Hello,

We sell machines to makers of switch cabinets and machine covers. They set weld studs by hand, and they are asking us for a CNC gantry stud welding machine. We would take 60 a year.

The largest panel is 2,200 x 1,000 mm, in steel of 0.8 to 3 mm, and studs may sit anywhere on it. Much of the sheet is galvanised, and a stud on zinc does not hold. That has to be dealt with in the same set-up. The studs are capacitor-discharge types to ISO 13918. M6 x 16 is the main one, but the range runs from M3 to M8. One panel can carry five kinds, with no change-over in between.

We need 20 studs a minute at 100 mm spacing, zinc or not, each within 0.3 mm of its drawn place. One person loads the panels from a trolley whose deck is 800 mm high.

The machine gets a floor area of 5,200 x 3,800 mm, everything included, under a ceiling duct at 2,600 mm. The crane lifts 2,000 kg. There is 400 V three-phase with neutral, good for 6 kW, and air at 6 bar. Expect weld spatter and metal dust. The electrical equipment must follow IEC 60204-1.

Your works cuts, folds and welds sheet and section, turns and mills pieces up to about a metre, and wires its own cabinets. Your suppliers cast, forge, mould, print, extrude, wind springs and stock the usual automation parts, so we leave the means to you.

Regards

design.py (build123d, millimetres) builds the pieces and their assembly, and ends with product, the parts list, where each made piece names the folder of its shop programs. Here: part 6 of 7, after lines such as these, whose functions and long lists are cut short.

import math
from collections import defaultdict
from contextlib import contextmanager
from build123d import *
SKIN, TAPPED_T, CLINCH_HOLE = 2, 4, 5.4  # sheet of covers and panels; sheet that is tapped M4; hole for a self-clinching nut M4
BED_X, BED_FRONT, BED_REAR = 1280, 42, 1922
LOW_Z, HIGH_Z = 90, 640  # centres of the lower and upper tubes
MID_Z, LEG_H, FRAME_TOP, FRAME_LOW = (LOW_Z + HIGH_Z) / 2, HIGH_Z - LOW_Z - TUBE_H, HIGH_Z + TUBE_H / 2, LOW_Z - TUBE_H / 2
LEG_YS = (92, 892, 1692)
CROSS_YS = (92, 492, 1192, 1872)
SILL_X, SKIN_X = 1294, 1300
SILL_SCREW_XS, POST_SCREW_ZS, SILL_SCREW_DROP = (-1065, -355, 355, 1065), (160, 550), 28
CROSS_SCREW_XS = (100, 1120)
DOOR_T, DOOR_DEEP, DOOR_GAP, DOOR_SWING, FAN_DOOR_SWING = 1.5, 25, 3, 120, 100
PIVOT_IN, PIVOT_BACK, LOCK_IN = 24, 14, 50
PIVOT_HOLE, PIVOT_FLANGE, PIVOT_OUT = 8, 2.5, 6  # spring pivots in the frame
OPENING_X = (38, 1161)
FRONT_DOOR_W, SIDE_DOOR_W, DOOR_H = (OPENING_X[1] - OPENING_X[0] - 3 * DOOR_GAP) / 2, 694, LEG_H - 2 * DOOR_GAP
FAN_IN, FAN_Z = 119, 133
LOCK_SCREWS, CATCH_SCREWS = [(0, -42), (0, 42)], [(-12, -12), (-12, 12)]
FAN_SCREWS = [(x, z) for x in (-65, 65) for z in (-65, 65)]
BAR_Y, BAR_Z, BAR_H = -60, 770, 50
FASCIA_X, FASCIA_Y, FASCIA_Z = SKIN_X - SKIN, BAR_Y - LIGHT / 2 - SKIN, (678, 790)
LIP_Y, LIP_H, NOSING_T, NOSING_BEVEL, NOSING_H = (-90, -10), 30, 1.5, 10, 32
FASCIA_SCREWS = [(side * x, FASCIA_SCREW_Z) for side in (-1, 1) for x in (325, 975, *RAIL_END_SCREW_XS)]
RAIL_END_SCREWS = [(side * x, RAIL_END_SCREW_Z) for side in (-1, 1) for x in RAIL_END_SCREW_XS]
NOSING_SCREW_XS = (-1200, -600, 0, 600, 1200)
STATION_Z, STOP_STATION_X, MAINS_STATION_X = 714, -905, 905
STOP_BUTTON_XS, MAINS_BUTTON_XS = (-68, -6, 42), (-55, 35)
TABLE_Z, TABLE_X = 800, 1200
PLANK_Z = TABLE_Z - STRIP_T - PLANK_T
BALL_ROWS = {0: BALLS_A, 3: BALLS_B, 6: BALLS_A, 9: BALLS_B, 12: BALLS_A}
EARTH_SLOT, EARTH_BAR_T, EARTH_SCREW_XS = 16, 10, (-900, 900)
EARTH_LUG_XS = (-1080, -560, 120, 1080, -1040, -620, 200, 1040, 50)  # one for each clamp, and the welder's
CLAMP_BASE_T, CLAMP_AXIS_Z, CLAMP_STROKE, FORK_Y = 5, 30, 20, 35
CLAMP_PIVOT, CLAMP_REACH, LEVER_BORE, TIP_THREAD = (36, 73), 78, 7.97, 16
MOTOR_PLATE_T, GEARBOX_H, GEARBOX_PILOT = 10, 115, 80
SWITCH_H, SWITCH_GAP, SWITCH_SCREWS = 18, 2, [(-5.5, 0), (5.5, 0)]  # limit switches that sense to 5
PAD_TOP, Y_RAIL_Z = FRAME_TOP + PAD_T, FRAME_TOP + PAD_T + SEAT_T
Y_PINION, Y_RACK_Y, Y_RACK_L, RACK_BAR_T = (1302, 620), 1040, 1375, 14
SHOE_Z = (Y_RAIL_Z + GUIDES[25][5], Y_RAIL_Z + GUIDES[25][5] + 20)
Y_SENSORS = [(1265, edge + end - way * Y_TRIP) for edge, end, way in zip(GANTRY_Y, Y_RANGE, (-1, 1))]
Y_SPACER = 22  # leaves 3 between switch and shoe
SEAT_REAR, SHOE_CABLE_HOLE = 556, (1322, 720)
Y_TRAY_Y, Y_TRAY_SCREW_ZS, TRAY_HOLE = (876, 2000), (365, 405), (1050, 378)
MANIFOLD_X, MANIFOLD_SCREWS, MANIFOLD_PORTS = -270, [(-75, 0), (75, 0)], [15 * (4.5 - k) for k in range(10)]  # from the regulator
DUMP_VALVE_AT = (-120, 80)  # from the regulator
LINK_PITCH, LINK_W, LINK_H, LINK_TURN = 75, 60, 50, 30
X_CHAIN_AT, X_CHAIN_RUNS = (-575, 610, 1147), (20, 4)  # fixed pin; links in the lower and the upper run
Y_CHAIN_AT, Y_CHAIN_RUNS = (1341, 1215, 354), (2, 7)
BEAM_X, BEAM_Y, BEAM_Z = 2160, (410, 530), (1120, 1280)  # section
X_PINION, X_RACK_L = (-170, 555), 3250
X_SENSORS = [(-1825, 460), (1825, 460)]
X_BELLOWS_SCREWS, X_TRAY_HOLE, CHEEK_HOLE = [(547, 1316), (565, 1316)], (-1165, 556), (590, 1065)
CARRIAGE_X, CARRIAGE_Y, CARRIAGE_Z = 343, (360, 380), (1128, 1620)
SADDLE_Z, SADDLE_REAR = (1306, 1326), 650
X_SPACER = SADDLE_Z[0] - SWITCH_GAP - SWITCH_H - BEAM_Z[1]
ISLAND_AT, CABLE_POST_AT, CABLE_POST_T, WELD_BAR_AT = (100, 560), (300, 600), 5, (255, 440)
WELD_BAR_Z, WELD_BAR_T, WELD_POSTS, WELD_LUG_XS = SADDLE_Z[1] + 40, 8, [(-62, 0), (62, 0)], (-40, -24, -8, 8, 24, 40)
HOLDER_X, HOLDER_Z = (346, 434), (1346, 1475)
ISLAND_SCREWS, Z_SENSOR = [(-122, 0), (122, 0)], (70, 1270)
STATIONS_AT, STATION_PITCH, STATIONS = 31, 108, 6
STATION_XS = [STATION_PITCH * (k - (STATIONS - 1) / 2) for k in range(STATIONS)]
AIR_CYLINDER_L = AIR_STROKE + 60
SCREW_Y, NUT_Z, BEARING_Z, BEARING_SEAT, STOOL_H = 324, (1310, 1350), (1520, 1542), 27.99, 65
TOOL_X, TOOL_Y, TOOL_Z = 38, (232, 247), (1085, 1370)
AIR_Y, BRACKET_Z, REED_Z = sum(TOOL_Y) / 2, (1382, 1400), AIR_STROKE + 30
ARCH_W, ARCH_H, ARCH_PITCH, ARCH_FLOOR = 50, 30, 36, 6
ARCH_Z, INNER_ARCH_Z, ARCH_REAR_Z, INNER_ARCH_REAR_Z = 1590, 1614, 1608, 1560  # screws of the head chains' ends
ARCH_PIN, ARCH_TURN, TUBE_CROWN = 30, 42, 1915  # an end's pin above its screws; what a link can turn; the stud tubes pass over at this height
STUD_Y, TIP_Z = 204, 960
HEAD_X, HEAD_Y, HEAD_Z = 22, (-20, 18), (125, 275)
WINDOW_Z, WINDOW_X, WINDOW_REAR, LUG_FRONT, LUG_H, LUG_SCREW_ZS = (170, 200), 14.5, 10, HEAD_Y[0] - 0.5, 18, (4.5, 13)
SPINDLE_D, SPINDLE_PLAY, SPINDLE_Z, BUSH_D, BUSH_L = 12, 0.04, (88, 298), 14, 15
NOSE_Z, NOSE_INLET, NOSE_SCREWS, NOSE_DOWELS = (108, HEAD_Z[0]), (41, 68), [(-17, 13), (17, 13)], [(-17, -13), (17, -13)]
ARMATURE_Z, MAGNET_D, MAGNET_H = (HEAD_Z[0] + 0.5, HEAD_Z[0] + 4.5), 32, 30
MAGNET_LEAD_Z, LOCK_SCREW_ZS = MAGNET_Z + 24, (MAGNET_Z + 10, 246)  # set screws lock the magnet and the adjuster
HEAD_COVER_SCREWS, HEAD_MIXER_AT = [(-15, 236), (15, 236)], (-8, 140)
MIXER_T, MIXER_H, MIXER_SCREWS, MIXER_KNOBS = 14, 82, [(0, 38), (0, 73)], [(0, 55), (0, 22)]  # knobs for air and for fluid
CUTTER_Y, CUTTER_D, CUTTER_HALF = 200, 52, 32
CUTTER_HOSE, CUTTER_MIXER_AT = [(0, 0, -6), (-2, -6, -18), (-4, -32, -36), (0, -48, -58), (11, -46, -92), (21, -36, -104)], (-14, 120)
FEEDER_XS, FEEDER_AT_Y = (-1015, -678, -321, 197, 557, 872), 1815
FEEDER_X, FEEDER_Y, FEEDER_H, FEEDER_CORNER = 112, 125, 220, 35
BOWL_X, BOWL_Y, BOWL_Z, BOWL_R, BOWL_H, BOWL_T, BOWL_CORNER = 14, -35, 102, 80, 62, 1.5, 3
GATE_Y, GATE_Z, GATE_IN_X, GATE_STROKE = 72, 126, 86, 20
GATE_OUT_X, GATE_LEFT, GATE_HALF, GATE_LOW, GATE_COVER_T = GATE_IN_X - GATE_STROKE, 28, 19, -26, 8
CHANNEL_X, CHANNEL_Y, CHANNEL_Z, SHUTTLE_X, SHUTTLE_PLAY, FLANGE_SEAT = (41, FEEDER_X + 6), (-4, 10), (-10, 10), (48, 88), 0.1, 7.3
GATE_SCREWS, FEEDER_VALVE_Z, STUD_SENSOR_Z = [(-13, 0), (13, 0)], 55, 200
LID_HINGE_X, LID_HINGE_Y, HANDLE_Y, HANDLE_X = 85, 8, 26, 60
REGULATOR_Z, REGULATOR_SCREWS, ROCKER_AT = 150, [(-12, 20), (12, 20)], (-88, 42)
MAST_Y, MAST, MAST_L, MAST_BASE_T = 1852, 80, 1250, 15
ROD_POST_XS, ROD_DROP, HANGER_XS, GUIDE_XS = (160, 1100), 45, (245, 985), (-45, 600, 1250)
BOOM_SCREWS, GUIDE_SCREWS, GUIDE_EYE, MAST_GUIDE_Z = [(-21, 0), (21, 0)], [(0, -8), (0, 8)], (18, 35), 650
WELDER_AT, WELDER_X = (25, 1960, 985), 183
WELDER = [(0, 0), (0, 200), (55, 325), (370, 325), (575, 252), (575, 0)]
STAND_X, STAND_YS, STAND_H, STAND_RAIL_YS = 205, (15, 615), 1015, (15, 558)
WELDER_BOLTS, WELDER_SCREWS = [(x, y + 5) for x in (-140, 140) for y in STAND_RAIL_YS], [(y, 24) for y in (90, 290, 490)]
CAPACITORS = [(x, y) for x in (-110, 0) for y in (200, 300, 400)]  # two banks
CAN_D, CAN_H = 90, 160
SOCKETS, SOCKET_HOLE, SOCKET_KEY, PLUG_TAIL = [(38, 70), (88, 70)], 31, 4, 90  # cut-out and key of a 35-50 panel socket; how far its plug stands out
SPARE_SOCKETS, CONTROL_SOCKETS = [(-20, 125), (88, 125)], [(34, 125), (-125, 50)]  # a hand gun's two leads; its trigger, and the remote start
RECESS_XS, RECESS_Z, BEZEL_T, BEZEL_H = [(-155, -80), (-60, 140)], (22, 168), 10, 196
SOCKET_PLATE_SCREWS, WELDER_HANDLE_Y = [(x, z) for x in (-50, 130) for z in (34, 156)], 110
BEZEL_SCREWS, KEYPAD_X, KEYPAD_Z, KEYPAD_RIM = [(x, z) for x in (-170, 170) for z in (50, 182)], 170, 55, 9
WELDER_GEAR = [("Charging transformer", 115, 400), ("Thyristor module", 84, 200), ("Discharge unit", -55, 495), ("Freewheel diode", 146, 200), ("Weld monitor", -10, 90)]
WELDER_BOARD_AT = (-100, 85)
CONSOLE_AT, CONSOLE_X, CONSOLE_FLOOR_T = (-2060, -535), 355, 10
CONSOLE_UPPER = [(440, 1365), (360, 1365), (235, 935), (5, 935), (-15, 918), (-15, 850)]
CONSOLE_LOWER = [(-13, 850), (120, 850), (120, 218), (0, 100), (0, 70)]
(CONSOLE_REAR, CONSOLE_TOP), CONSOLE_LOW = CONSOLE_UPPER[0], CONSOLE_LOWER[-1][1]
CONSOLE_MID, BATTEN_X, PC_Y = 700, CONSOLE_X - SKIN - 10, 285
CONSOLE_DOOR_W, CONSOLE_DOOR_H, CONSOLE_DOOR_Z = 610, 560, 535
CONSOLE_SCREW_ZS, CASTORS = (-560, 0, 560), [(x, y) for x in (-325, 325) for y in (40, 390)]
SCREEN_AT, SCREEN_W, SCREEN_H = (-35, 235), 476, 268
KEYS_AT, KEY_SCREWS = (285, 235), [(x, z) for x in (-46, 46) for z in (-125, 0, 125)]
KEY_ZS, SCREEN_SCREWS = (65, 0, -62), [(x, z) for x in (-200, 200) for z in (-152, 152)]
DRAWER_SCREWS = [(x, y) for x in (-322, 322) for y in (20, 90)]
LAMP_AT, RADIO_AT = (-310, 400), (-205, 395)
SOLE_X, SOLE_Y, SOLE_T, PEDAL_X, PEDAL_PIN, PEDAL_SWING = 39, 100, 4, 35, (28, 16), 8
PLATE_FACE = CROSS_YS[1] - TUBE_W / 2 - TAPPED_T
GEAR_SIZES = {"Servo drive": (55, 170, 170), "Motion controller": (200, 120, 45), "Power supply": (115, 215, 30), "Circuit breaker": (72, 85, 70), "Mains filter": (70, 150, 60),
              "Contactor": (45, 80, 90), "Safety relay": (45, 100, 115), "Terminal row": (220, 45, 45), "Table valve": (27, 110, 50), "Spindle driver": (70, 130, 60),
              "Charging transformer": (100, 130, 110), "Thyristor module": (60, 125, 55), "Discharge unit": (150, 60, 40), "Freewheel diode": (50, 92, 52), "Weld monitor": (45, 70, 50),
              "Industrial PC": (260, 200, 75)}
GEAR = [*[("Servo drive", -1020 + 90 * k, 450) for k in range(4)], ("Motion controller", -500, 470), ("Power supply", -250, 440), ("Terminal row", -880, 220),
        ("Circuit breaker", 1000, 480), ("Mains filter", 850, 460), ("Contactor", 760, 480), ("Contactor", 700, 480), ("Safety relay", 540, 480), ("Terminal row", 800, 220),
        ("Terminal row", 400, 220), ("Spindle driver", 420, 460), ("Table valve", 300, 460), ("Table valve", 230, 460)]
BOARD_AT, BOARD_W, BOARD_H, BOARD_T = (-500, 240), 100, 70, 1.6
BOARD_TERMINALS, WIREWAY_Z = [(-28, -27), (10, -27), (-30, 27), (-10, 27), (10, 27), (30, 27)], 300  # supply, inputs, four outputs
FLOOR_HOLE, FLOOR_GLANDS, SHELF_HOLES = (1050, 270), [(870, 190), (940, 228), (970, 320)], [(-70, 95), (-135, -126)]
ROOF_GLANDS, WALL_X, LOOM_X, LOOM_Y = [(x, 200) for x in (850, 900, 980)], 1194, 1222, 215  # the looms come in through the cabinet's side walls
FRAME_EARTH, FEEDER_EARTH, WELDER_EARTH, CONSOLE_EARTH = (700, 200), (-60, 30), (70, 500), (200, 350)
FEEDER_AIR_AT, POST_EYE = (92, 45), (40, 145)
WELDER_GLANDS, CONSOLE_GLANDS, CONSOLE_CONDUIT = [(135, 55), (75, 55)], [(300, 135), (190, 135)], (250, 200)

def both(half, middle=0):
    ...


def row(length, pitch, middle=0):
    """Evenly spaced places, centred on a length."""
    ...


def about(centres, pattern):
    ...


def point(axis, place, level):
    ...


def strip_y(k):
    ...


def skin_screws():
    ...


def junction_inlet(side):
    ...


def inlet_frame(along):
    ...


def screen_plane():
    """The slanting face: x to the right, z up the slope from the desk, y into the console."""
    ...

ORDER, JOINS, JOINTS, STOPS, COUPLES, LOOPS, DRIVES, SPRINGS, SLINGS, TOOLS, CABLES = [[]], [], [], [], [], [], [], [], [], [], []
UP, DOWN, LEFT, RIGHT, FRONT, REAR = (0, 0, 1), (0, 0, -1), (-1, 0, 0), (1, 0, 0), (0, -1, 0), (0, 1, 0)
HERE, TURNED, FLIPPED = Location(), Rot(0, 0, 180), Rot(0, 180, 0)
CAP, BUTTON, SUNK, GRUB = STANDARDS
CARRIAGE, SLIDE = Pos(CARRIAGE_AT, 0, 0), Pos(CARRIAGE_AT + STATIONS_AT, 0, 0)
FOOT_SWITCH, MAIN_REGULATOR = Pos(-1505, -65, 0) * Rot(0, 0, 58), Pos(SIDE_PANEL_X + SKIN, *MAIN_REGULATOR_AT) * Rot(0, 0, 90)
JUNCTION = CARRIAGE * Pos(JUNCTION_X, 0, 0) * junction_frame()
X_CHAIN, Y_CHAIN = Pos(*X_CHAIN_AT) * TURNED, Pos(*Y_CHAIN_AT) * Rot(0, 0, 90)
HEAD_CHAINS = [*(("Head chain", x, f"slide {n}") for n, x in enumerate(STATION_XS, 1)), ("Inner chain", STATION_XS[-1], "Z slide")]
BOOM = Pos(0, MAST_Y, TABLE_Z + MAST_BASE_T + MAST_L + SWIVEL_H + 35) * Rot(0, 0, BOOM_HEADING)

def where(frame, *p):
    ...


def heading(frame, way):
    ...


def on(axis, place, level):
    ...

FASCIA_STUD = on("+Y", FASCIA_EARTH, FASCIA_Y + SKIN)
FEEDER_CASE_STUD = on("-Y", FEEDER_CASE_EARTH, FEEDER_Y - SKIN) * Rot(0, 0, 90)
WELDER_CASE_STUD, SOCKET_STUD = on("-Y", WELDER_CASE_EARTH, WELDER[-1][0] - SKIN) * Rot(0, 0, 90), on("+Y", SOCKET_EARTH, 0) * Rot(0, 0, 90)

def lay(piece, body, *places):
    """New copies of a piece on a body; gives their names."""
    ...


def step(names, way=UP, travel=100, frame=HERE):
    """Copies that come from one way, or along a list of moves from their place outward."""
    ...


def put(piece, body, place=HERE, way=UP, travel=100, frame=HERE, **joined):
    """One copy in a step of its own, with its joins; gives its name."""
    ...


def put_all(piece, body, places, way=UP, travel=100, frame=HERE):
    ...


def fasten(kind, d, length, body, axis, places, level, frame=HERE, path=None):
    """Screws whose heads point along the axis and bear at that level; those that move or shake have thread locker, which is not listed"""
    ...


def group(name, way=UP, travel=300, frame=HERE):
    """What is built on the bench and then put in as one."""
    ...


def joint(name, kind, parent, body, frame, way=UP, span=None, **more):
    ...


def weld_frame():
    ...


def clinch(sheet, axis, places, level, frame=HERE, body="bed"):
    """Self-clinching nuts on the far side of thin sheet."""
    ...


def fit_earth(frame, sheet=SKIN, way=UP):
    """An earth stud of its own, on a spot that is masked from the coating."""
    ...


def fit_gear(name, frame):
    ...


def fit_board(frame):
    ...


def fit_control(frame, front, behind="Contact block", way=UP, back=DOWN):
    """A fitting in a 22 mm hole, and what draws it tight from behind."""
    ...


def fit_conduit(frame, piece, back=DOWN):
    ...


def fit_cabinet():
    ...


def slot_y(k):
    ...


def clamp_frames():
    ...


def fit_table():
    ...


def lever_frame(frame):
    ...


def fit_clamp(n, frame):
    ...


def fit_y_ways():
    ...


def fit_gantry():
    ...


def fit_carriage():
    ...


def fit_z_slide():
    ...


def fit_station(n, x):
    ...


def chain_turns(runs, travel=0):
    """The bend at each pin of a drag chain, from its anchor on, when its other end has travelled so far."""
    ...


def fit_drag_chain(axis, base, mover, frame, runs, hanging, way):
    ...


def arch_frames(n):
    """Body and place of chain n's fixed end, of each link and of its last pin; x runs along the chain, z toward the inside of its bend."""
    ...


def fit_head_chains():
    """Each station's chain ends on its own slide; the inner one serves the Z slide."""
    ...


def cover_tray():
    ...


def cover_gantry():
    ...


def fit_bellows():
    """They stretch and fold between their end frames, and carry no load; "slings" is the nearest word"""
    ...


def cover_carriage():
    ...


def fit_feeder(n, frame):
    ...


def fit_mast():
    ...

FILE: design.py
def fit_welder():
    frame = Pos(*WELDER_AT)
    floor, inside = frame * Pos(0, 0, -WELDER_AT[2]), frame * Pos(0, 0, TAPPED_T)
    with group("welder stand", REAR):
        legs = {(x, y): put("Stand leg", "bed", floor * Pos(x, y, STAND_H / 2)) for x in both(STAND_X) for y in STAND_YS}
        for z in (200, WELDER_AT[2] - 30):
            sides = [put("Stand side", "bed", floor * Pos(x, sum(STAND_YS) / 2, z), weld=[legs[x, y] for y in STAND_YS]) for x in both(STAND_X)]
            put("Stand rail", "bed", floor * Pos(0, STAND_RAIL_YS[0], z), weld=[legs[x, STAND_YS[0]] for x in both(STAND_X)])
            put("Stand rail", "bed", floor * Pos(0, STAND_RAIL_YS[1], z), weld=sides)
    with group("capacitor bank"):
        put("Welder floor", "bed", frame)
        put_all("Capacitor", "bed", [Pos(*p) for p in CAPACITORS], frame=inside)
        put_all("Capacitor nut", "bed", [on("-Z", p, 0) for p in CAPACITORS], DOWN, 20, frame)
        fit_earth(inside * Pos(*WELDER_EARTH) * TURNED, TAPPED_T)
    fasten(BUTTON, 5, 10, "bed", "+Z", WELDER_BOLTS, 0, inside)
    posts = about(CAPACITORS, [(-16, 0), (16, 0)])
    put_all("Busbar", "bed", [Pos(x, y, CAN_H) for x, y in posts if y == CAPACITORS[1][1]], frame=inside)
    fasten(CAP, 5, 12, "bed", "+Z", posts, CAN_H + 4, inside)
    for name, x, y in WELDER_GEAR:
        fit_gear(name, inside * Pos(x, y))
    fit_board(inside * Pos(*WELDER_BOARD_AT))
    with group("welder case", [(0, 0, 220), (0, 80, 0), (0, 0, 200)]):
        case = put("Welder case", "bed", frame)
        clinch(case, "+Y", SOCKET_PLATE_SCREWS + BEZEL_SCREWS, SKIN, frame)
        for side in (-1, 1):
            put("Welder side", "bed", frame * Pos(side * (WELDER_X - SKIN / 2), 0, 0), (side, 0, 0), weld=[case])
        (y0, z0), (y1, z1) = WELDER[1:3]
        slope = frame * Location((0, (y0 + y1) / 2, (z0 + z1) / 2), (-math.degrees(math.atan2(y1 - y0, z1 - z0)), 0, 0))
        put("Keypad frame", "bed", HERE, FRONT, 30, slope, weld=[case])
        keys = [slope * Pos(x, -2, z) for x in (96, 118) for z in (-14, -36)]
        keypad = step(lay("Welder panel", "bed", slope) + lay("Welder display", "bed", slope * Pos(107, -2, 14)) + lay("Welder key", "bed", *keys), FRONT, 30, slope)
        JOINS.append([keypad[0], case, "glue"])
        put("Handle", "bed", frame * Pos(0, WELDER_HANDLE_Y, z1))
        fasten(BUTTON, 4, 10, "bed", "-Z", [(x, WELDER_HANDLE_Y) for x in both(HANDLE_X)], z1 - SKIN, frame)
        fit_earth(frame * WELDER_CASE_STUD)
        for place in WELDER_GLANDS:
            fit_control(frame * on("+Y", place, WELDER[-1][0]), "Cable gland", "Panel nut")
        put("Socket plate", "bed", frame, FRONT)
        fasten(BUTTON, 4, 6, "bed", "-Y", SOCKET_PLATE_SCREWS, -SKIN, frame)
        fit_earth(frame * SOCKET_STUD)
        for place in CONTROL_SOCKETS:
            fit_control(frame * on("-Y", place, -SKIN), "Control socket", "Panel nut", back=[(0, 0, -60), (0, -250, 0)])
        for place in SOCKETS + SPARE_SOCKETS:
            socket = frame * on("-Y", place, -SKIN)
            put("Weld socket" if place in SOCKETS else "Gun socket", "bed", HERE, UP, 25, socket)
            put("Socket collar", "bed", Pos(0, 0, -SKIN - 8), DOWN, 20, socket)
            put("Panel nut", "bed", Pos(0, 0, -SKIN - 14), DOWN, 16, socket)
        put("Welder bezel", "bed", frame, FRONT)
        fasten(BUTTON, 4, 16, "bed", "-Y", BEZEL_SCREWS, -SKIN - BEZEL_T, frame)
    for place in SOCKETS:
        put("Weld plug", "bed", HERE, UP, 30, frame * on("-Y", place, -SKIN))
    fasten(BUTTON, 4, 6, "bed", "-X", WELDER_SCREWS, -WELDER_X, frame)
    fasten(BUTTON, 4, 6, "bed", "+X", WELDER_SCREWS, WELDER_X, frame)

def hang_door(name, piece, frame, width, height, hand, sills, lock=None, fan=False, after=None):
    """A door goes straight in between two spring pivots, which are held back and then snap into its flanges; pressed back again, they let it go."""
    x, handle, held_back = hand * (width / 2 - PIVOT_IN), f"{name} lock", {}
    for axis, way, sill in zip(("+Z", "-Z"), (UP, DOWN), sills):
        place = frame * on(axis, (x, PIVOT_BACK), -way[2] * (height / 2 + DOOR_GAP))
        sleeve, pin, _ = step([name for part in ("sleeve", "pin", "spring") for name in lay(f"Pivot {part}", "bed", place)], [(0, 0, 30 * way[2]), (0, -100, 0)], frame=frame)
        JOINS.append([sleeve, sill, "press"])
        held_back[pin] = [0, 0, -PIVOT_OUT * way[2]]
    frame *= Pos(0, 0, PIVOT_FLANGE - DOOR_GAP)
    keyhole = frame * Pos(hand * (LOCK_IN - width / 2), 0, 0)
    with group(name, FRONT, 100, frame):
        put(piece, name, frame)
        if fan:
            put("Filter fan", name, Pos(hand * (width / 2 - FAN_IN), 0, FAN_Z), FRONT, 60, frame)
            fasten(BUTTON, 4, 6, name, "+Y", about([(hand * (width / 2 - FAN_IN), FAN_Z)], FAN_SCREWS), DOOR_T, frame)
        if lock:
            step(lay("Door lock", name, keyhole) + lay("Lock handle", handle, keyhole), FRONT, 40, frame)
            fasten(BUTTON, 4, 6, name, "+Y", LOCK_SCREWS, DOOR_T, keyhole)
    ORDER[-1][-1]["aside"] = held_back
    if lock:  # the cam goes on straight while the door stands open; its way is given for the shut door
        put("Lock cam", handle, HERE if hand < 0 else FLIPPED, lock, frame=keyhole)
        joint(handle, "hinge", name, handle, keyhole, REAR, (0, 90))
    joint(name, "hinge", "bed", name, frame * Pos(x, PIVOT_BACK, 0), (0, 0, hand), (0, FAN_DOOR_SWING if fan else DOOR_SWING), after=after or {handle: 90})


def hang_side_doors():
    for n, (side, bay) in enumerate(((1, 0), (-1, 0), (-1, 1)), 1):  # the two on the left swing away from the console
        frame = Pos(side * BED_X, sum(LEG_YS[bay:bay + 2]) / 2, MID_Z) * Rot(0, 0, 90 * side)
        tubes = ("Right side tube-1", "Left side tube-2") if side > 0 else ("Left side tube-1", "Right side tube-2")
        cam_way = [(0, 42, 0), (-500 if n == 2 else -60, 0, 0), (0, 300, 0), (0, 0, 600)]  # from above, before the table is laid
        hang_door(f"side door {n}", "Left hung side door", frame, SIDE_DOOR_W, DOOR_H, -1, tubes, cam_way)


def close_bed():
    put("Front skin", "bed", HERE, FRONT, 40)
    fasten(BUTTON, 5, 10, "bed", "-Y", skin_screws(), 0)
    for side, turn in ((1, HERE), (-1, FLIPPED)):
        put("Rear panel", "bed", Pos(0, 0, MID_Z) * turn, REAR, 200)
        fasten(BUTTON, 6, 12, "bed", "+Y", [(side * x, z) for x in CROSS_SCREW_XS for z in (LOW_Z, HIGH_Z)], BED_REAR + SKIN)
    inner, outer = both((FRONT_DOOR_W + DOOR_GAP) / 2, sum(OPENING_X) / 2)
    for n, piece, x in ((2, "Fan and lock door", -inner), (1, "Plain door", -outer), (4, "Lock door", outer), (3, "Fan door", inner)):
        first = {f"front door {n + 1} lock": 90, f"front door {n + 1}": 90} if n % 2 else None
        cam_way = None if n % 2 else [(0, 80, 0), (-250, 0, 0), (0, -300, 0)]  # through its neighbour's doorway
        hang_door(f"front door {n}", piece, Pos(x, 0, MID_Z), FRONT_DOOR_W, DOOR_H, (-1) ** n, ("Sill-1", "Sill-2"), cam_way, n in (2, 3), first)
    stations = ((STOP_STATION_X, STOP_BUTTON_XS, [["Stop guard, Stop head"], ["White button"], ["Green button"]]),
                (MAINS_STATION_X, MAINS_BUTTON_XS, [["Green button"], ["Main switch, Main switch knob", "Main switch contacts"]]))
    with group("front rail", FRONT):
        fascia = put("Fascia", "bed")
        lip = put("Fascia lip", "bed", Pos(0, sum(LIP_Y) / 2, FASCIA_Z[0] - LIP_H / 2), DOWN, weld=[fascia])
        for side in (-1, 1):
            put("Rail end plate", "bed", Pos(side * (SKIN_X - SKIN / 2), 0, 0), (side, 0, 0), weld=[fascia, lip])
        for x, places, fittings in stations:
            for u, fitting in zip(places, fittings):
                fit_control(on("-Y", (x + u, STATION_Z), FASCIA_Y), *fitting)
        put("Terminal shroud", "bed", on("-Y", (MAINS_STATION_X + MAINS_BUTTON_XS[1], STATION_Z), FASCIA_Y + SKIN), REAR, snap=["Main switch contacts-1"])
        fit_earth(FASCIA_STUD)
    fasten(BUTTON, 5, 10, "bed", "-Y", FASCIA_SCREWS + RAIL_END_SCREWS, FASCIA_Y)
    put("Nosing", "bed")
    fasten(BUTTON, 4, 8, "bed", "+Z", [(x, BAR_Y) for x in NOSING_SCREW_XS], BAR_Z + BAR_H / 2 + NOSING_T)


def build_console():
    frame = Pos(*CONSOLE_AT)
    slope, doorway = frame * screen_plane(), frame * Pos(0, CONSOLE_LOWER[1][0], CONSOLE_DOOR_Z)
    screen, keys, desk_z = slope * Pos(SCREEN_AT[0], 0, SCREEN_AT[1]), slope * Pos(KEYS_AT[0], 0, KEYS_AT[1]), CONSOLE_LOWER[0][1]
    front = put("Console front", "bed", frame)
    sills = [put("Console sill", "bed", doorway * Pos(0, 0, z), REAR, weld=[front]) for z in both(CONSOLE_DOOR_H / 2 + DOOR_GAP + 3)]
    floor = put("Console floor", "bed", frame * Pos(0, 0, CONSOLE_LOW), REAR, weld=[front])
    desk = put("Console desk", "bed", frame, weld=[front])
    clinch(desk, "+Y", KEY_SCREWS, SKIN, keys)
    for z in both(SCREEN_SCREWS[-1][1]):
        put("Screen batten", "bed", Pos(0, 0, z), REAR, 30, screen, weld=[desk])
    for side in (-1, 1):
        wall = put("Console side", "bed", frame * Pos(side * (CONSOLE_X - SKIN / 2), 0, 0), (side, 0, 0), weld=[front, desk, floor])
        put("Console batten", "bed", frame * Pos(side * BATTEN_X, CONSOLE_REAR - SKIN - 10, CONSOLE_MID), REAR, weld=[wall])
    put("Door keeper", "bed", doorway * Pos(CONSOLE_X - SKIN - 30, DOOR_DEEP, 0) * Rot(0, 90, 0), LEFT, weld=[wall])
    for x, y in CASTORS:
        step(lay("Castor fork", "bed", frame * Pos(x, y, CONSOLE_LOW)) + lay("Castor wheel", "bed", frame * on("+X", (y + 16, 25), x)), DOWN, 20)
    fit_gear("Industrial PC", frame * Pos(0, PC_Y, CONSOLE_LOW + CONSOLE_FLOOR_T))
    fit_earth(frame * Pos(*CONSOLE_EARTH, CONSOLE_LOW + CONSOLE_FLOOR_T), CONSOLE_FLOOR_T)
    drawer = frame * Pos(0, 0, desk_z + SKIN)
    put("Drawer housing", "bed", drawer, REAR, 480)
    fasten(BUTTON, 4, 8, "bed", "-Z", DRAWER_SCREWS, desk_z, frame)
    put("Keyboard drawer", "drawer", drawer, FRONT, 260)
    joint("drawer", "slide", "bed", "drawer", drawer, FRONT, (0, 180))
    put("Monitor", "bed", HERE, REAR, 40, screen)
    fasten(CAP, 4, 6, "bed", "+Y", SCREEN_SCREWS, SKIN + 8, screen)
    put("Key plate", "bed", HERE, FRONT, 30, keys)
    fasten(BUTTON, 4, 6, "bed", "-Y", KEY_SCREWS, -SKIN, keys)
    for z, fitting in zip(KEY_ZS, (["Stop collar, Stop head"], ["Green button"], ["USB socket", "Panel nut"])):
        fit_control(keys * on("-Y", (0, z), -SKIN), *fitting)
    fit_control(frame * Pos(*LAMP_AT, CONSOLE_TOP), "Lamp stem, Lamp lens", "Panel nut")
    fit_control(frame * Pos(*RADIO_AT, CONSOLE_TOP), "Aerials", "Panel nut")
    hang_door("console door", "Console door", doorway, CONSOLE_DOOR_W, CONSOLE_DOOR_H, -1, sills, [(0, 350, 0)])
    with group("console back", REAR, 50):
        put("Console back", "bed", frame * Pos(0, CONSOLE_REAR, 0))
        fit_conduit(frame * on("+Y", CONSOLE_CONDUIT, CONSOLE_REAR), "Conduit gland")
        for place in CONSOLE_GLANDS:
            fit_control(frame * on("+Y", place, CONSOLE_REAR), "Cable gland", "Panel nut")
    fasten(BUTTON, 4, 6, "bed", "+Y", [(x, CONSOLE_MID + z) for x in both(BATTEN_X) for z in CONSOLE_SCREW_ZS], CONSOLE_REAR, frame)
    put("Mouse mat", "bed", frame * Pos(255, 120, CONSOLE_UPPER[2][1]), glue=[desk])
    hook = frame * on("+X", (372, 1185), CONSOLE_X + 2) * Rot(0, 0, 90)
    magnet = put("Pendant magnet", "bed", hook * Pos(0, 0, -2), RIGHT, magnet=[wall])
    pendant = step(lay("Pendant", "bed", hook) + lay("Pendant dial", "bed", hook * Pos(0, 35, 34)) + lay("Pendant stop", "bed", hook * Pos(0, -58, 34)), RIGHT, 30)
    JOINS.append([pendant[0], magnet, "glue"])


def build_machine():
    weld_frame()
    fit_cabinet()
    hang_side_doors()
    fit_table()
    for n, frame in enumerate(clamp_frames(), 1):
        fit_clamp(n, frame)
    close_bed()
    fit_y_ways()
    fit_gantry()
    fit_carriage()
    fit_z_slide()
    for n, x in enumerate(STATION_XS, 1):
        fit_station(n, x)
    fit_head_chains()
    fit_drag_chain("Y", "bed", "gantry", Y_CHAIN, Y_CHAIN_RUNS, True, [(1400, 0, 0)])
    cover_tray()
    cover_gantry()
    fit_drag_chain("X", "gantry", "carriage", X_CHAIN, X_CHAIN_RUNS, False, [(0, 0, 40), (0, -300, 0)])
    fit_bellows()
    cover_carriage()
    fit_mast()
    for n, x in enumerate(FEEDER_XS, 1):
        fit_feeder(n, Pos(x, FEEDER_AT_Y, TABLE_Z))
    fit_welder()  # its stand, the console and the foot switch stand free on the floor; they are listed with the bed
    with group("console", FRONT):
        build_console()
    step(lay("Foot switch", "bed", FOOT_SWITCH) + lay("Foot guard", "bed", FOOT_SWITCH) + lay("Foot pedal", "pedal", FOOT_SWITCH))
    joint("pedal", "hinge", "bed", "pedal", FOOT_SWITCH * Pos(0, *PEDAL_PIN), RIGHT, (0, PEDAL_SWING))
    run_cables()


# ---------------------------------------------------------------- cables, tubes and hoses

BLACK, GREY, ORANGE, GREEN, BLUE, SKY, MILKY = ("black rubber", "grey plastic", "#f07820 plastic", "#18a050 plastic", "#1a7fe0 plastic", "#4fb2ee plastic", "#f0efec plastic")
GREEN_YELLOW = "#b8c820 plastic"


def via(body, frame, *points):
    """Points of a cable's way, each with its direction where that is fixed."""
    return [(body, Vector(where(frame, *p[:3])), Vector(heading(frame, p[3])) if p[3:] else None) for p in points]


def fixed(*points):
    return via("bed", HERE, *points)


def cable(d, finish, way, draped=False):
    """A cable hangs through its points, or is laid straight between them with bends of four diameters."""
    through = []
    for k, (body, at, along) in enumerate(way):
        legs = [leg for leg in (at - way[max(k - 1, 0)][1], way[min(k + 1, len(way) - 1)][1] - at) if leg.length]
        if along or draped or len(legs) < 2:
            through.append((body, at, along or sum((leg.normalized() for leg in legs), Vector())))
        else:
            reach = min(4 * d, *(0.48 * leg.length for leg in legs))
            through += [(body, at + leg.normalized() * side * reach, leg) for side, leg in zip((-1, 1), legs)]
    CABLES.append({"d": d, "finish": finish, "through": [[body, [round(v, 1) for v in at], [round(v, 3) for v in along.normalized()]] for body, at, along in through]})


def strand(k, radius=11):
    """The place of one of six tubes in their bundle."""
    return radius * math.cos(k * math.pi / 3), radius * math.sin(k * math.pi / 3)


def feeder_frames():
    return [Pos(x, FEEDER_AT_Y, TABLE_Z) for x in FEEDER_XS]


def run_stud_tubes():
    guide_z, stem = TABLE_Z + MAST_BASE_T + MAST_GUIDE_Z, GATE_OUT_X
    swings = [[(-900, 1290), (-636, 1434), (-160, 1370)], [(-590, 1150), (-500, 1200), (-260, 1180)], [(-380, 1230), (-400, 1350), (-160, 1385)],
              [(340, 1200), (300, 1370), (130, 1390)], [(600, 1180), (420, 1400), (150, 1405)], [(860, 1230), (644, 1420), (180, 1440)]]
    for k, (frame, swing) in enumerate(zip(feeder_frames(), swings)):
        u, v = strand(k + 2)
        way = via("bed", frame, (stem, GATE_Y, GATE_Z + 32, UP), (stem, GATE_Y, FEEDER_H + 10, UP)) + fixed(*[(x, 1910 + v, z) for x, z in swing])
        way += fixed((u, MAST_Y + 75 + v, guide_z, UP), (105 + u, 1940 + v, 1736), (150 + 3 * u, 1950 + v, 1990))
        way += via("boom", BOOM, (GUIDE_XS[0] - 17, v, 55 + u, RIGHT), (280, v, 110 + 2 * u), (GUIDE_XS[1] + 17, v, 55 + u, RIGHT), (GUIDE_XS[2] + 17, v, 55 + u, RIGHT), (1380 + u, v, -60), (1420 + u, v, -250))
        way += via("carriage", CARRIAGE, (329 + v, 790 - u, 1734))
        if k < STATIONS - 2:
            cable(10, MILKY, way + via("carriage", CARRIAGE, (190 + v, 640, 1700 - u), (STATIONS_AT + STATION_XS[k] + 20, 470, 1760)) + down_to_head(k + 1), True)
        else:  # the last two feeders share the fifth head
            cable(10, MILKY, way + via("carriage", JUNCTION * junction_inlet(1 if k % 2 else -1), (0, 0, 45, DOWN), (0, 0, 14, DOWN)), True)
    cable(10, MILKY, via("carriage", JUNCTION, (0, 0, 14, UP), (0, 0, 45, UP)) + down_to_head(STATIONS - 1), True)


def down_to_head(n):
    """A stud tube's way over its chain and down to the head's nose."""
    station = SLIDE * Pos(STATION_XS[n - 1], 0, 0)
    way = via("carriage", station, (-8, 310, TUBE_CROWN)) + via(f"slide {n}", station, (-12, 150, 1770), (-12, 135, 1400), (-6, 124, 1235, DOWN))
    return way + via(f"slide {n}", station * Pos(0, STUD_Y, TIP_Z) * inlet_frame(NOSE_INLET[1]), (0, 0, 40, DOWN), (0, 0, 14, DOWN))


def through_arch(n, side, out=0):
    (base, anchor), *links, (mover, last) = arch_frames(n)
    inside = [p for link, place in links[1::2] for p in via(link, place, (ARCH_PITCH / 2, -side, -out, RIGHT))]
    return via(base, anchor, (-ARCH_PIN - 8, -side, -out, RIGHT)) + inside + via(mover, last, (ARCH_PIN, -side, -out, RIGHT))


def over_head_chain(x, side, out=0):
    """From behind the carriage plate through a head's chain."""
    return via("carriage", SLIDE, (x + side, CARRIAGE_Y[1] + 60 + out, ARCH_REAR_Z - 120)) + through_arch(STATION_XS.index(x) + 1, side, out)


def over_inner_chain(side, out, x):
    """Through the carriage plate's window and the inner chain, and along the top of the Z plate as far as x."""
    last = STATION_XS[-1]
    way = via("carriage", SLIDE, (235 + side, 420, 1440 + out, FRONT), (245 + side, CARRIAGE_Y[0] - ARCH_H / 2 + out, 1490, UP)) + through_arch(len(HEAD_CHAINS), side, out)
    way += via("Z slide", SLIDE, (last - 40, 250 + out, 1588 - side / 3, LEFT))
    if x > last - STATION_PITCH / 2:  # round the chain bar, and back under it
        return way + via("Z slide", SLIDE, (last - 78, 258 + out / 2, 1570, DOWN), (x - 40, 262 + out / 2, 1558, RIGHT))
    return way + via("Z slide", SLIDE, *((u, 256 + out, 1576 - side / 3, LEFT) for u in (*(v for v in STATION_XS[-2::-1] if v > x + 40), x)))


def weld_bar_lug(k):
    return via("carriage", CARRIAGE * Pos(*WELD_BAR_AT, WELD_BAR_Z + WELD_BAR_T + 6), (WELD_LUG_XS[k], 52, 0), (WELD_LUG_XS[k], 64, 2))


def run_heads():
    service_loop = [(38, -140, 20, DOWN), (37, -140, -75, DOWN), (37, -92, -125, REAR), (5, -44, -55, UP), (0, -46, 135, UP)]  # pays out for the table's front corners
    way = via("bed", Pos(*WELDER_AT), (*point("Y", SOCKETS[0], -PLUG_TAIL), FRONT), *service_loop, (36, -56, 300), (30, -56, 440), (-70, -56, 640), (-85, -150, 830))
    for n, x in enumerate(HANGER_XS, 1):
        way += via(f"hanger {n}", BOOM, (x - 22, 0, -76, RIGHT), (x + 22, 0, -76, RIGHT)) + via("boom", BOOM, (630, 0, -290) if n == 1 else (1110, 30, -276))
    way += via("carriage", CARRIAGE, (573, 940, 1544), (470, 740, 1415)) + via("carriage", CARRIAGE * Pos(*CABLE_POST_AT, SADDLE_Z[1]), (POST_EYE[0], 0, POST_EYE[1], LEFT), (-30, -40, 100))
    cable(14, BLACK, way + weld_bar_lug(-1)[::-1], True)  # welding current, 35 mm2
    (x, z), y = Z_SENSOR, CARRIAGE_Y[0] - SWITCH_H / 2
    cable(4, BLACK, via("carriage", CARRIAGE, (x, y, z + 18), (x, y, z + 30), (100, y, z + 30), (100, y, 1420), (100, 470, 1420), (100, 470, 1338), (100, ISLAND_AT[1] - 40, 1338)))
    for n, x in enumerate(STATION_XS, 1):
        slide, station = f"slide {n}", SLIDE * Pos(x, 0, 0)
        head = station * Pos(0, STUD_Y, TIP_Z)
        valve = lambda k: via("carriage", CARRIAGE * Pos(*ISLAND_AT, SADDLE_Z[1]), (36 * n - 140 + 6 * k, -40, 18, FRONT), (34 * n - 138 + 6 * k, -62, 72, UP))
        mixer = lambda frame, v: via(slide, frame, (-MIXER_T / 2 - 4, v, MIXER_H + 70), (-MIXER_T / 2, v, MIXER_H, DOWN))
        for k, z in enumerate((8, AIR_CYLINDER_L - 8)):
            port = via("Z slide", station, (-32, AIR_Y + 14, BRACKET_Z[1] + z + 14), (-13.5, AIR_Y, BRACKET_Z[1] + z, RIGHT))
            cable(4, BLUE, valve(k) + over_inner_chain(5 * n - 17.5, 15 * k - 7.5, x - 12) + port, True)
        cable(3, BLACK, valve(4) + over_inner_chain((-1) ** n * 15, 3 * ((n - 1) // 2) - 3, x + 36) + via("Z slide", station, (17, AIR_Y, BRACKET_Z[1] + REED_Z + 11, DOWN)), True)
        if n == STATIONS:
            cable(4, GREEN, valve(2) + over_head_chain(x, -14) + mixer(station * Pos(0, CUTTER_Y, TIP_Z) * Pos(-TOOL_X, *CUTTER_MIXER_AT), 4), True)
            continue
        for k, z in enumerate((8, 140)):
            port = SPINDLE_Z[1] + z
            cable(4, GREEN, valve(2 + k) + over_head_chain(x, -13 + 4 * k) + via(f"plunge {n}", head, (-28 + 4 * k, -8, port + 25), (-9, 0, port, RIGHT)), True)
        cable(4, BLACK, valve(3) + over_head_chain(x, 12) + via(slide, head, (36, -14, 300, DOWN), (36, 0, MAGNET_LEAD_Z + 14, DOWN), (HEAD_X, 0, MAGNET_LEAD_Z, LEFT), (MAGNET_D / 2, 0, MAGNET_LEAD_Z, LEFT)), True)  # lift magnet
        sprayer = head * Pos(-HEAD_X, *HEAD_MIXER_AT)
        u, v = strand(n, 3.2)
        dip = [(u, v, 5, UP), (u, v, 238, UP), (-50, 10 + 4 * n, 255), (-110, 45 + 4 * n, 135)]  # each line reaches down to the bottle's floor
        cable(3, MILKY, via("carriage", CARRIAGE * Pos(sum(HOLDER_X) / 2, CARRIAGE_Y[1] + 44, HOLDER_Z[0] + SKIN), *dip) + over_head_chain(x, -17) + mixer(sprayer, -4), True)
        cable(4, BLUE, valve(5) + over_head_chain(x, -11, 5) + mixer(sprayer, 4), True)
        lead = via(slide, head, (0, -44, 420, DOWN)) + via(f"plunge {n}", head, (0, -36, 280, DOWN), (0, LUG_FRONT - 6, WINDOW_Z[0] + LUG_SCREW_ZS[1] + 52, DOWN))  # its bow takes the plunge
        rise = via("carriage", CARRIAGE * Pos(*WELD_BAR_AT, WELD_BAR_Z), (WELD_LUG_XS[n - 1] - 12, 85, 45 + 12 * n))
        cable(10, BLACK, weld_bar_lug(n - 1) + rise + over_head_chain(x, 0) + lead, True)  # 25 mm2


def manifold(k):
    """Port 0 is the inlet; then six feeders, the valve island and the two table valves."""
    return via("bed", MAIN_REGULATOR * Pos(MANIFOLD_X + MANIFOLD_PORTS[k], 0, 0), (0, SKIN + 30, 0), (0, 130 + 10 * k, 0))


def earth_stud(frame):
    return via("bed", frame, (0, -20, 2.5), (0, -36, 5))


def terminal(unit, copy=0, k=0):
    """From a terminal of a unit on the electrical plates to the loom in front of them; ties, ducts and hose tees are not drawn"""
    x, z = [(x, z) for name, x, z in GEAR if name == unit][copy]
    wide, high, deep = GEAR_SIZES[unit]
    places, edge = row(wide, 14, x), z + math.copysign(high / 2 - 6, WIREWAY_Z - z)
    x, y = places[k % len(places)], PLATE_FACE - deep + 8
    return fixed((x, y, edge), (x, y - 45, edge), (x, y - 45, WIREWAY_Z + 6 * (k % 5 - 2)))


def board_terminal(k):
    x, y, z = BOARD_AT[0] + BOARD_TERMINALS[k][0], PLATE_FACE - 22, BOARD_AT[1] + BOARD_TERMINALS[k][1]
    return fixed((x, y, z), (x, y - 40 - 6 * k, z), (x, y - 40 - 6 * k, WIREWAY_Z + 20))


def through_chain(axis, frame, runs, base, mover, u, v):
    way, pin = via(base, frame, (-80, u, v, RIGHT)), frame
    for k, turn in enumerate(chain_turns(runs), 1):
        link = pin * Rot(0, -turn, 0)
        way, pin = way + via(f"{axis} link {k}", link, (LINK_PITCH / 2, u, v, RIGHT)), link * Pos(LINK_PITCH, 0, 0)
    return way + via(mover, pin, (70, u, v, RIGHT))


def run_gantry():
    def plug(body, frame, side, length, k):
        return via(body, frame, (0, side / 2 + 55, length - 46 + 33 * k), (0, side / 2 + 14, length - 46 + 33 * k))

    lift = MOTOR_PLATE_T + GEARBOX_H
    y_motor = lambda side: Pos(side * Y_PINION[0], Y_PINION[1], SHOE_Z[1] + lift)
    x_motor, z_motor = CARRIAGE * Pos(*X_PINION, SADDLE_Z[1] + lift) * Rot(0, 0, -90), SLIDE * Pos(0, SCREW_Y, BEARING_Z[1] + STOOL_H) * Rot(0, 0, 90)
    to_left = lambda k: via("gantry", Pos(0, 10 * k - 5, 0), (*X_TRAY_HOLE, 1150), (*X_TRAY_HOLE, 1085), (-1200, *CHEEK_HOLE), (-1250, *CHEEK_HOLE), (-1260, 730, 1050))
    to_z = lambda k: (via("carriage", SLIDE * Pos(10 * k - 5, 0, 0), (250, 500, 1440), (250, CARRIAGE_Y[0] - ARCH_H / 2, 1440)) + through_arch(len(HEAD_CHAINS), 10 * k - 5)
                      + via("Z slide", SLIDE * Pos(0, 10 * k, 0), (235, 245, 1578, LEFT), (-130, 245, 1578), (-130, SCREW_Y, 1711 + 33 * k)))
    sensor = lambda x, y: via("gantry", Pos(x, 0, BEAM_Z[1] + X_SPACER + SWITCH_H / 2), (0, 552, -145), (0, 552, 0), (0, y + 18, 0))
    tool = SLIDE * Pos(STATION_XS[-1], CUTTER_Y, TIP_Z)
    cutter = over_head_chain(STATION_XS[-1], 0) + via(f"slide {STATIONS}", tool, (0, 0, 262, DOWN))
    leads = [(7, GREY, terminal("Spindle driver", 0, 3), 2, cutter),
             (7, GREY, terminal("Motion controller", 0, 9), 2, via("carriage", CARRIAGE * Pos(*ISLAND_AT, SADDLE_Z[1]), (-160, 20, 22), (-114, 20, 22))),
             (8, BLUE, manifold(7), 2, via("carriage", CARRIAGE * Pos(*ISLAND_AT, SADDLE_Z[1]), (-160, -20, 22), (-114, -20, 22))),
             (5, GREY, terminal("Safety relay", 0, 1), 2, via("carriage", CARRIAGE * Pos(*ISLAND_AT, SADDLE_Z[1]), (-160, 0, 22), (-114, 0, 22))),
             *[(4, BLACK, terminal("Motion controller", 0, 10 + 2 * k), 1, sensor(*place)) for k, place in enumerate(X_SENSORS)]]
    for k, finish in enumerate((ORANGE, GREEN)):  # power, with the brake's pair on Z, and encoder
        ends = [(0, plug("gantry", y_motor(1), 80, 135, k)), (1, to_left(k) + plug("gantry", y_motor(-1), 80, 135, k)), (2, plug("carriage", x_motor, 80, 135, k)), (2, to_z(k) + plug("Z slide", z_motor, 60, 150, k))]
        leads += [(8 - 2 * k, finish, terminal("Servo drive", n, 1 + k), reach, end) for n, (reach, end) in enumerate(ends)]
    for k, (d, finish, start, reach, end) in enumerate(leads):
        u, v = 8.2 * (k % 5 - 2), 8.2 * (k // 5 - 1)
        w = 8.2 * ((k + k // 5) % 5 - 2)
        way = start + (via("bed", Pos(u, w, v), (1150, LOOM_Y, WIREWAY_Z), (LOOM_X, LOOM_Y, WIREWAY_Z), (LOOM_X, 620, 390), (1110, 760, 390)) if finish != BLUE else [])
        way += via("bed", Pos(u, w, v), (1110, *TRAY_HOLE), (Y_CHAIN_AT[0], *TRAY_HOLE)) + through_chain("Y", Y_CHAIN, Y_CHAIN_RUNS, "bed", "gantry", -u, v)
        way += via("gantry", Pos(u, -v, -v), (*SHOE_CABLE_HOLE, 640), (*SHOE_CABLE_HOLE, 800))
        if reach:
            way += via("gantry", Pos(u, w, v), (*SHOE_CABLE_HOLE, 1150), (SHOE_CABLE_HOLE[0], 610 if reach > 1 else 556, 1150))
        if reach > 1:
            way += through_chain("X", X_CHAIN, X_CHAIN_RUNS, "gantry", "carriage", -w, v) + via("carriage", CARRIAGE * Pos(0, w, -v), (-230, 628, 1427), (-90, 628, 1427))
        cable(d, finish, way + end)


def run_table():
    swings = [[(-1163, 578, 860), (-1188, 900, 880), (-1186, 1150, 880)], [(-685, 708, 870), (-399, 1019, 812)], [(302, 624, 860), (170, 1031, 812)], [(1138, 424, 870), (1128, 657, 830), (1182, 1030, 812)],
              [(-1090, 1250, 830)], [(-660, 1250, 830)], [(240, 1250, 830)], [(1070, 1250, 830)]]
    bar_y, lug_z = slot_y(EARTH_SLOT), TABLE_Z + EARTH_BAR_T + 6
    for n, (frame, swing, x) in enumerate(zip(clamp_frames(), swings, EARTH_LUG_XS), 1):
        lug = via(f"clamp lever {n}", lever_frame(frame), (CLAMP_REACH - 68, 0, 15, LEFT))
        cable(12, SKY, lug + fixed(*swing, (x, bar_y - 52, lug_z, REAR)), True)  # earth lead in a sleeve
        hole = min(about([(u, FEEDER_AT_Y) for u in FEEDER_XS], SHELF_HOLES[1:]), key=lambda place: abs(place[0] - x))
        for k, (port, finish) in enumerate(((-60, ORANGE), (-14, BLUE))):
            way = via("bed", frame, (port, 40, CLAMP_AXIS_Z, REAR), (port, 52, 75)) + fixed(*swing, (x + 14, bar_y - 70, lug_z - 2), (x + 14, bar_y + 40, lug_z - 2), (hole[0], bar_y + 75, TABLE_Z + 20), (*hole, TABLE_Z + 4, DOWN), (*hole, PLANK_Z + 15))
            cable(4, finish, way + fixed((hole[0] + 45, hole[1], PLANK_Z + 15)) + down_to_cabinet(hole[0] + 45, hole[1]) + terminal("Table valve", 0, k)[::-1])
    for k, xs in BALL_ROWS.items():
        for x in xs:
            y, z = strip_y(k), PLANK_Z - 40
            way = fixed((x, y + 50, z), (x - 45, y + 90, 705)) + down_to_cabinet(x - 45, y)[1:] if y < CROSS_YS[1] else down_to_cabinet(x, y)[1:]
            cable(4, BLUE, fixed((x, y + math.copysign(31, way[0][1].Y - y), z)) + way + terminal("Table valve", 1)[::-1])
    for k in range(2):
        cable(8, BLUE, manifold(8 + k) + via("bed", Pos(0, 0, 10 * k), (1110, 760, 330), (LOOM_X, 620, 330), (LOOM_X, LOOM_Y, WIREWAY_Z - 28), (1150, LOOM_Y, WIREWAY_Z - 28)) + terminal("Table valve", k)[::-1])
    for k, (x, y) in enumerate(Y_SENSORS):
        out, z, plug_z = 1 if k else -1, PAD_TOP + 4, PAD_TOP + Y_SPACER + SWITCH_H / 2
        way = fixed((x, y + 18 * out, plug_z), (x, y + 35 * out, plug_z), (x, y + 60 * out, z), (x, y + 100 * out, z), (1188, y + 100 * out, z), (1188, -60, z), (1120, -60, z)) + down_to_cabinet(1120, 200)
        cable(4, BLACK, way + terminal("Motion controller", 0, 7 + k)[::-1])
    cable(14, BLACK, fixed((EARTH_LUG_XS[-1], bar_y + 52, lug_z, REAR), (62, 1700, TABLE_Z + 40), (62, 1735, TABLE_Z + 200))
          + via("bed", Pos(*WELDER_AT), (*point("Y", SOCKETS[1], -PLUG_TAIL - 60), REAR), (*point("Y", SOCKETS[1], -PLUG_TAIL), REAR)), True)


def down_to_cabinet(x, y):
    """From under the shelf or the table, between the bearers, in through the cabinet's side wall."""
    side = math.copysign(LOOM_X, x)
    return fixed((x, y, 705), (x, 720, 705), (x, 720, 450), (side, 620, 450), (side, LOOM_Y, WIREWAY_Z), (math.copysign(1150, x), LOOM_Y, WIREWAY_Z))

def run_feeders():
    cable(10, BLUE, fixed((1000, 2500, 5), (1300, 1950, 5), (1305, 1700, 150)) + via("bed", MAIN_REGULATOR, (20, -27, 0, LEFT)), True)  # shop air, 6 bar
    dump = MAIN_REGULATOR * Pos(*point("Y", DUMP_VALVE_AT, SKIN + 25))
    cable(10, BLUE, via("bed", MAIN_REGULATOR, (-70, -27, 0), (-120, -27, 0), (-120, 70, 0), (-30, 70, 0)) + via("bed", dump, (90, 0, 0), (25, 0, 0)))
    cable(10, BLUE, via("bed", dump, (-25, 0, 0), (-82, 0, 0), (-82, 103, 0)) + manifold(0)[::-1])
    cable(5, GREY, via("bed", dump, (0, 0, 70), (0, 0, 110), (0, 150, 110)) + down_to_cabinet(1090, 0)[2:] + terminal("Safety relay", 0, 1)[::-1])
    for k, frame in enumerate(feeder_frames()):
        (lead_x, lead_y), (air_x, air_y) = SHELF_HOLES
        front, valve, gate = -FEEDER_Y - 27, frame * Pos(FEEDER_X - SKIN, GATE_Y, FEEDER_VALVE_Z - 10), frame * Pos(0, GATE_Y, GATE_Z)
        way = via("bed", frame, (-70, front, REGULATOR_Z, LEFT), (air_x - 10, front + 10, 80, DOWN), (air_x, air_y, 0, DOWN), (air_x + 22, air_y, -24, RIGHT), (air_x + 45, air_y - 25, -95, FRONT), (air_x + 45, -380, -95), (air_x + 45, -380, -400))
        cable(8, BLUE, way + manifold(STATIONS - k)[::-1])
        way = via("bed", frame, (20, front, REGULATOR_Z, RIGHT), (92, front - 15, 90), (*point("Y", FEEDER_AIR_AT, -FEEDER_Y), REAR), (98, -70, 60))
        cable(6, MILKY, way + via("bed", valve, (-12, -22, 0, REAR)), True)
        cable(6, MILKY, via("bed", valve, (-15, 22, 0, REAR)) + via("bed", gate, (80, 42, -81, LEFT), (GATE_OUT_X, 24, -76), (GATE_OUT_X, 0, GATE_LOW - 16, UP)), True)  # blows the stud to the head
        for y, port in zip(both(16), (GATE_LEFT - 7, GATE_LEFT - 53)):
            cable(4, BLUE, via("bed", valve, (-30, y, -4, LEFT), (-60, y, -4, LEFT)) + via("bed", gate, (port, sum(CHANNEL_Y) / 2, -7.5, UP)), True)
        for y, z in ((GATE_Y - 19, FEEDER_VALVE_Z + 20), (GATE_Y - 17.5, STUD_SENSOR_Z)):
            cable(3, BLACK, via("bed", frame, (104, y, z), (104, 30, z), (104, 30, 64), (BOWL_X + 70, BOWL_Y + 10, 64), (BOWL_X + 25, BOWL_Y + 10, 70)))
        switch = via("bed", frame, (ROCKER_AT[0], 20 - FEEDER_Y, ROCKER_AT[1]))
        cable(5, BLACK, switch + via("bed", frame, (ROCKER_AT[0], BOWL_Y, 60), (BOWL_X - 25, BOWL_Y, 60)))
        x, y, _ = where(frame, lead_x, lead_y, 0)
        cable(6, BLACK, switch + via("bed", frame, (-98, -50, 45), (-98, 40, 45), (lead_x, lead_y, 45)) + down_to_cabinet(x, y) + terminal("Terminal row", 2, k)[::-1])
        way = via("bed", frame, (BOWL_X - 25, BOWL_Y + 10, 70), (lead_x + 5, BOWL_Y + 10, 70), (lead_x + 5, lead_y, 70))
        cable(4, GREY, way + down_to_cabinet(x + 5, y) + terminal("Motion controller", 0, 12)[::-1])  # RS485
        way = earth_stud(frame * on("-X", FEEDER_EARTH, FEEDER_X - SKIN)) + via("bed", frame, (98, -96, 14), (98, 60, 14), (lead_x, lead_y - 5, 30))
        cable(3, GREEN_YELLOW, way + down_to_cabinet(x, y - 5) + terminal("Terminal row", 1, 11)[::-1])
        cable(3, GREEN_YELLOW, way[:-1] + via("bed", frame, (20, 105, 14)) + earth_stud(frame * FEEDER_CASE_STUD)[::-1])  # bonds the case to the base


def run_cabinet():
    def link(d, finish, a, b):
        cable(d, finish, a + b[::-1])

    def roof(side, k):
        x, y = side * ROOF_GLANDS[k][0], ROOF_GLANDS[k][1]
        return fixed((x, y - 100, PLANK_Z - 12), (x, y, PLANK_Z - 12), (x, y, WIREWAY_Z + 40))

    def button(x, k):
        return fixed((x, FASCIA_Y + 44, STATION_Z), (x, 20, STATION_Z)) + roof(math.copysign(1, x), k)

    switch_x, (hole_x, hole_y) = MAINS_STATION_X + MAINS_BUTTON_XS[1], FLOOR_GLANDS[0]
    link(14, BLACK, fixed((hole_x, 2600, 7), (hole_x, hole_y + 42, 7, FRONT), (hole_x, hole_y, 38, UP), (hole_x, hole_y, 150)), button(switch_x + 10, 2))
    link(12, BLACK, button(switch_x - 10, 1), terminal("Circuit breaker"))
    link(4, GREEN_YELLOW, earth_stud(FASCIA_STUD) + fixed((1000, -20, 700), (900, 20, 700)) + roof(1, 0), terminal("Terminal row", 1, 11))
    for a, b in ((("Circuit breaker", 0, 3), ("Mains filter", 0, 4)), (("Mains filter", 0, 0), ("Terminal row", 1, 14)), (("Terminal row", 1, 13), ("Contactor", 0, 2)), (("Contactor", 0, 0), ("Contactor", 1, 2)),
                 *[(("Contactor", 1, 0), ("Servo drive", n, 0)) for n in range(4)], (("Contactor", 1, 0), ("Spindle driver", 0, 1)), (("Contactor", 1, 0), ("Terminal row", 2, 14)),
                 (("Terminal row", 1, 12), ("Power supply", 0, 7))):
        link(7, BLACK, terminal(*a), terminal(*b))
    for a, b in ((("Power supply", 0, 0), ("Terminal row", 0, 14)), (("Terminal row", 0, 13), ("Motion controller", 0, 0)), (("Terminal row", 0, 12), ("Safety relay",)),
                 *[(("Safety relay", 0, 2), ("Contactor", n, 1)) for n in range(2)], *[(("Safety relay", 0, 2), ("Servo drive", n, 2)) for n in range(4)],
                 (("Safety relay", 0, 1), ("Motion controller", 0, 6)), *[(("Motion controller", 0, 1 + n), ("Servo drive", n, 2)) for n in range(4)]):
        link(5, GREY, terminal(*a), terminal(*b))
    for k, end in enumerate((("Safety relay", 0, 1), ("Motion controller", 0, 5), ("Servo drive", 3, 1), ("Table valve", 0), ("Table valve", 1))):
        link(4, GREY, board_terminal(k), terminal(*end))
    for side in (-1, 1):  # protective earth of the frame and of the plates
        floor, x = Pos(side * FRAME_EARTH[0], FRAME_EARTH[1], FRAME_LOW), side * CROSS_SCREW_XS[1]
        link(4, GREEN_YELLOW, terminal("Terminal row", 1, 11), earth_stud(floor) + via("bed", floor, (0, -36, 200)))
        link(4, GREEN_YELLOW, terminal("Terminal row", 1, 11), fixed((x, PLATE_FACE - 3, POST_SCREW_ZS[0]), (x, 220, POST_SCREW_ZS[0])))
    for x, k, end in zip([STOP_STATION_X + x for x in STOP_BUTTON_XS] + [MAINS_STATION_X + MAINS_BUTTON_XS[0]], (2, 1, 0, 0), [("Safety relay",)] * 2 + [("Motion controller", 0, 6)] * 2):
        link(5, GREY, button(x, k), terminal(*end))
    for n, side in ((2, -1), (3, 1)):
        x = side * (OPENING_X[0] + DOOR_GAP + FAN_IN)
        link(4, BLACK, via(f"front door {n}", HERE, (x, 45, MID_Z + FAN_Z - 59), (x, 75, MID_Z + FAN_Z - 59), (side * 90, 75, 250)) + fixed((side * 90, 190, 250)), terminal("Terminal row", 0, n))


def run_welder():
    frame, inside, (x, y), rear = Pos(*WELDER_AT), Pos(*WELDER_AT) * Pos(0, 0, TAPPED_T), WELDER_BOARD_AT, WELDER[-1][0]
    bar = lambda bank, pole, along: via("bed", inside * Pos(CAPACITORS[3 * bank][0] + 16 * pole, along, CAN_H), (0, 0, 4), (0, 0, 46 + 10 * pole))
    pad = lambda k: via("bed", inside * Pos(x, y) * Pos(*BOARD_TERMINALS[k]), (0, 0, 22), (0, 0, 67))
    socket = lambda k: via("bed", frame, point("Y", SOCKETS[k], 70), point("Y", SOCKETS[k], 17))
    for main, spare in zip(SOCKETS, SPARE_SOCKETS):  # the hand gun's sockets lie in parallel with the machine's
        middle = [(a + b) / 2 for a, b in zip(main, spare)]
        cable(8, BLACK, via("bed", frame, (*point("Y", main, 17), REAR), point("Y", middle, 50), (*point("Y", spare, 17), FRONT)), True)
    for place in CONTROL_SOCKETS:
        u, v = BOARD_TERMINALS[1]
        cable(3, GREY, via("bed", frame, point("Y", place, 12), point("Y", place, 30)) + via("bed", inside, (x + u, y + v, 50), (x + u, y + v, 22)))

    def post(unit, u, end, rise=45):
        name, *place = WELDER_GEAR[unit]
        _, high, deep = GEAR_SIZES[name]
        return via("bed", inside * Pos(*place) * Pos(u, end * (high / 2 - 6), deep - 8), (0, 0, rise), (0, 0, 0))

    def cord(k):
        """From a gland in the welder's back, over the floor, to a gland in the cabinet."""
        (u, z), (hole_x, hole_y) = WELDER_GLANDS[k], FLOOR_GLANDS[2 - k]
        way = via("bed", frame, (u, rear - 40, z), (u, rear + 80, z), (u, rear + 80, 6 - WELDER_AT[2]))
        return way + fixed((hole_x, WELDER_AT[1] + rear + 110, 6), (hole_x, hole_y + 40, 6, FRONT), (hole_x, hole_y, 38, UP), (hole_x, hole_y, 200))

    charger, thyristor, discharge, diode, monitor = range(5)
    for pole, along in ((-1, 250), (1, 350)):
        cable(10, BLACK, bar(0, pole, along) + bar(1, pole, along)[::-1])
        cable(5, BLACK, bar(1, pole, 415) + post(charger, 14 * pole, -1, 105))
        cable(5, BLACK, bar(0, pole, 415) + post(discharge, 14 * pole - 49, -1, 165))
        cable(3, GREY, bar(1, pole, 180) + post(monitor, 14 * pole, 1, 150))  # the bank's voltage
        cable(3, GREY, socket(pole > 0)[::-1] + post(monitor, 14 * pole, -1, 30))  # stud on the sheet
        cable(10, BLACK, socket(pole > 0)[::-1] + post(diode, 0, -pole, 60 - 25 * pole))  # takes the loop's current once the bank is empty
    cable(12, BLACK, bar(1, -1, 270) + post(thyristor, 0, 1, 150))
    cable(12, BLACK, post(thyristor, 0, -1, 60)[::-1] + socket(0))
    cable(12, BLACK, bar(1, 1, 220) + via("bed", inside, (70, 110, CAN_H + 56)) + socket(1))
    cable(3, GREY, pad(2) + via("bed", inside, (-10, 100, 90)) + post(thyristor, -14, -1, 30))  # gate
    cable(3, GREY, pad(3) + via("bed", inside, (60, 130, 127)) + post(charger, -42, -1, 25))  # charge enable
    cable(3, GREY, pad(1) + via("bed", frame, (x, 60, 240), (x, 30, 261)))  # keypad
    cable(3, GREY, post(monitor, 0, -1)[::-1] + via("bed", frame, (0, 60, 240), (0, 30, 261)))  # its display shows the voltage
    cable(4, BLACK, post(charger, -14, 1)[::-1] + post(discharge, 63, 1, 110))  # mains holds the discharge relay open
    cable(12, BLACK, post(charger, 0, 1)[::-1] + via("bed", inside, (125, 515, 147)) + cord(0) + terminal("Terminal row", 2, 7)[::-1])  # 3 x 2.5 mm2
    earth = earth_stud(inside * Pos(*WELDER_EARTH) * TURNED)
    cable(4, GREEN_YELLOW, earth + cord(0) + terminal("Terminal row", 1, 11)[::-1])  # the mains cord's earth core
    cable(4, GREEN_YELLOW, earth + earth_stud(frame * WELDER_CASE_STUD)[::-1])
    cable(4, GREEN_YELLOW, earth + via("bed", inside, (50, 536, 20), (50, 30, 20), (0, 25, 60)) + earth_stud(frame * SOCKET_STUD)[::-1])
    control = cord(1) + terminal("Motion controller", 0, 13)[::-1]
    round_the_bank = via("bed", inside, (-165, 110, 90), (-165, 535, 90))
    cable(10, BLACK, pad(1) + round_the_bank + control)  # the control cable, and its further cores:
    cable(3, GREY, pad(0) + round_the_bank + cord(1) + terminal("Safety relay", 0, 1)[::-1])  # 24 V to fire with
    cable(3, GREY, post(monitor, 0, 1)[::-1] + round_the_bank + control)  # measured voltages
    cable(3, GREY, post(charger, -42, 1)[::-1] + via("bed", inside, (73, 515, 147)) + control)  # set-point
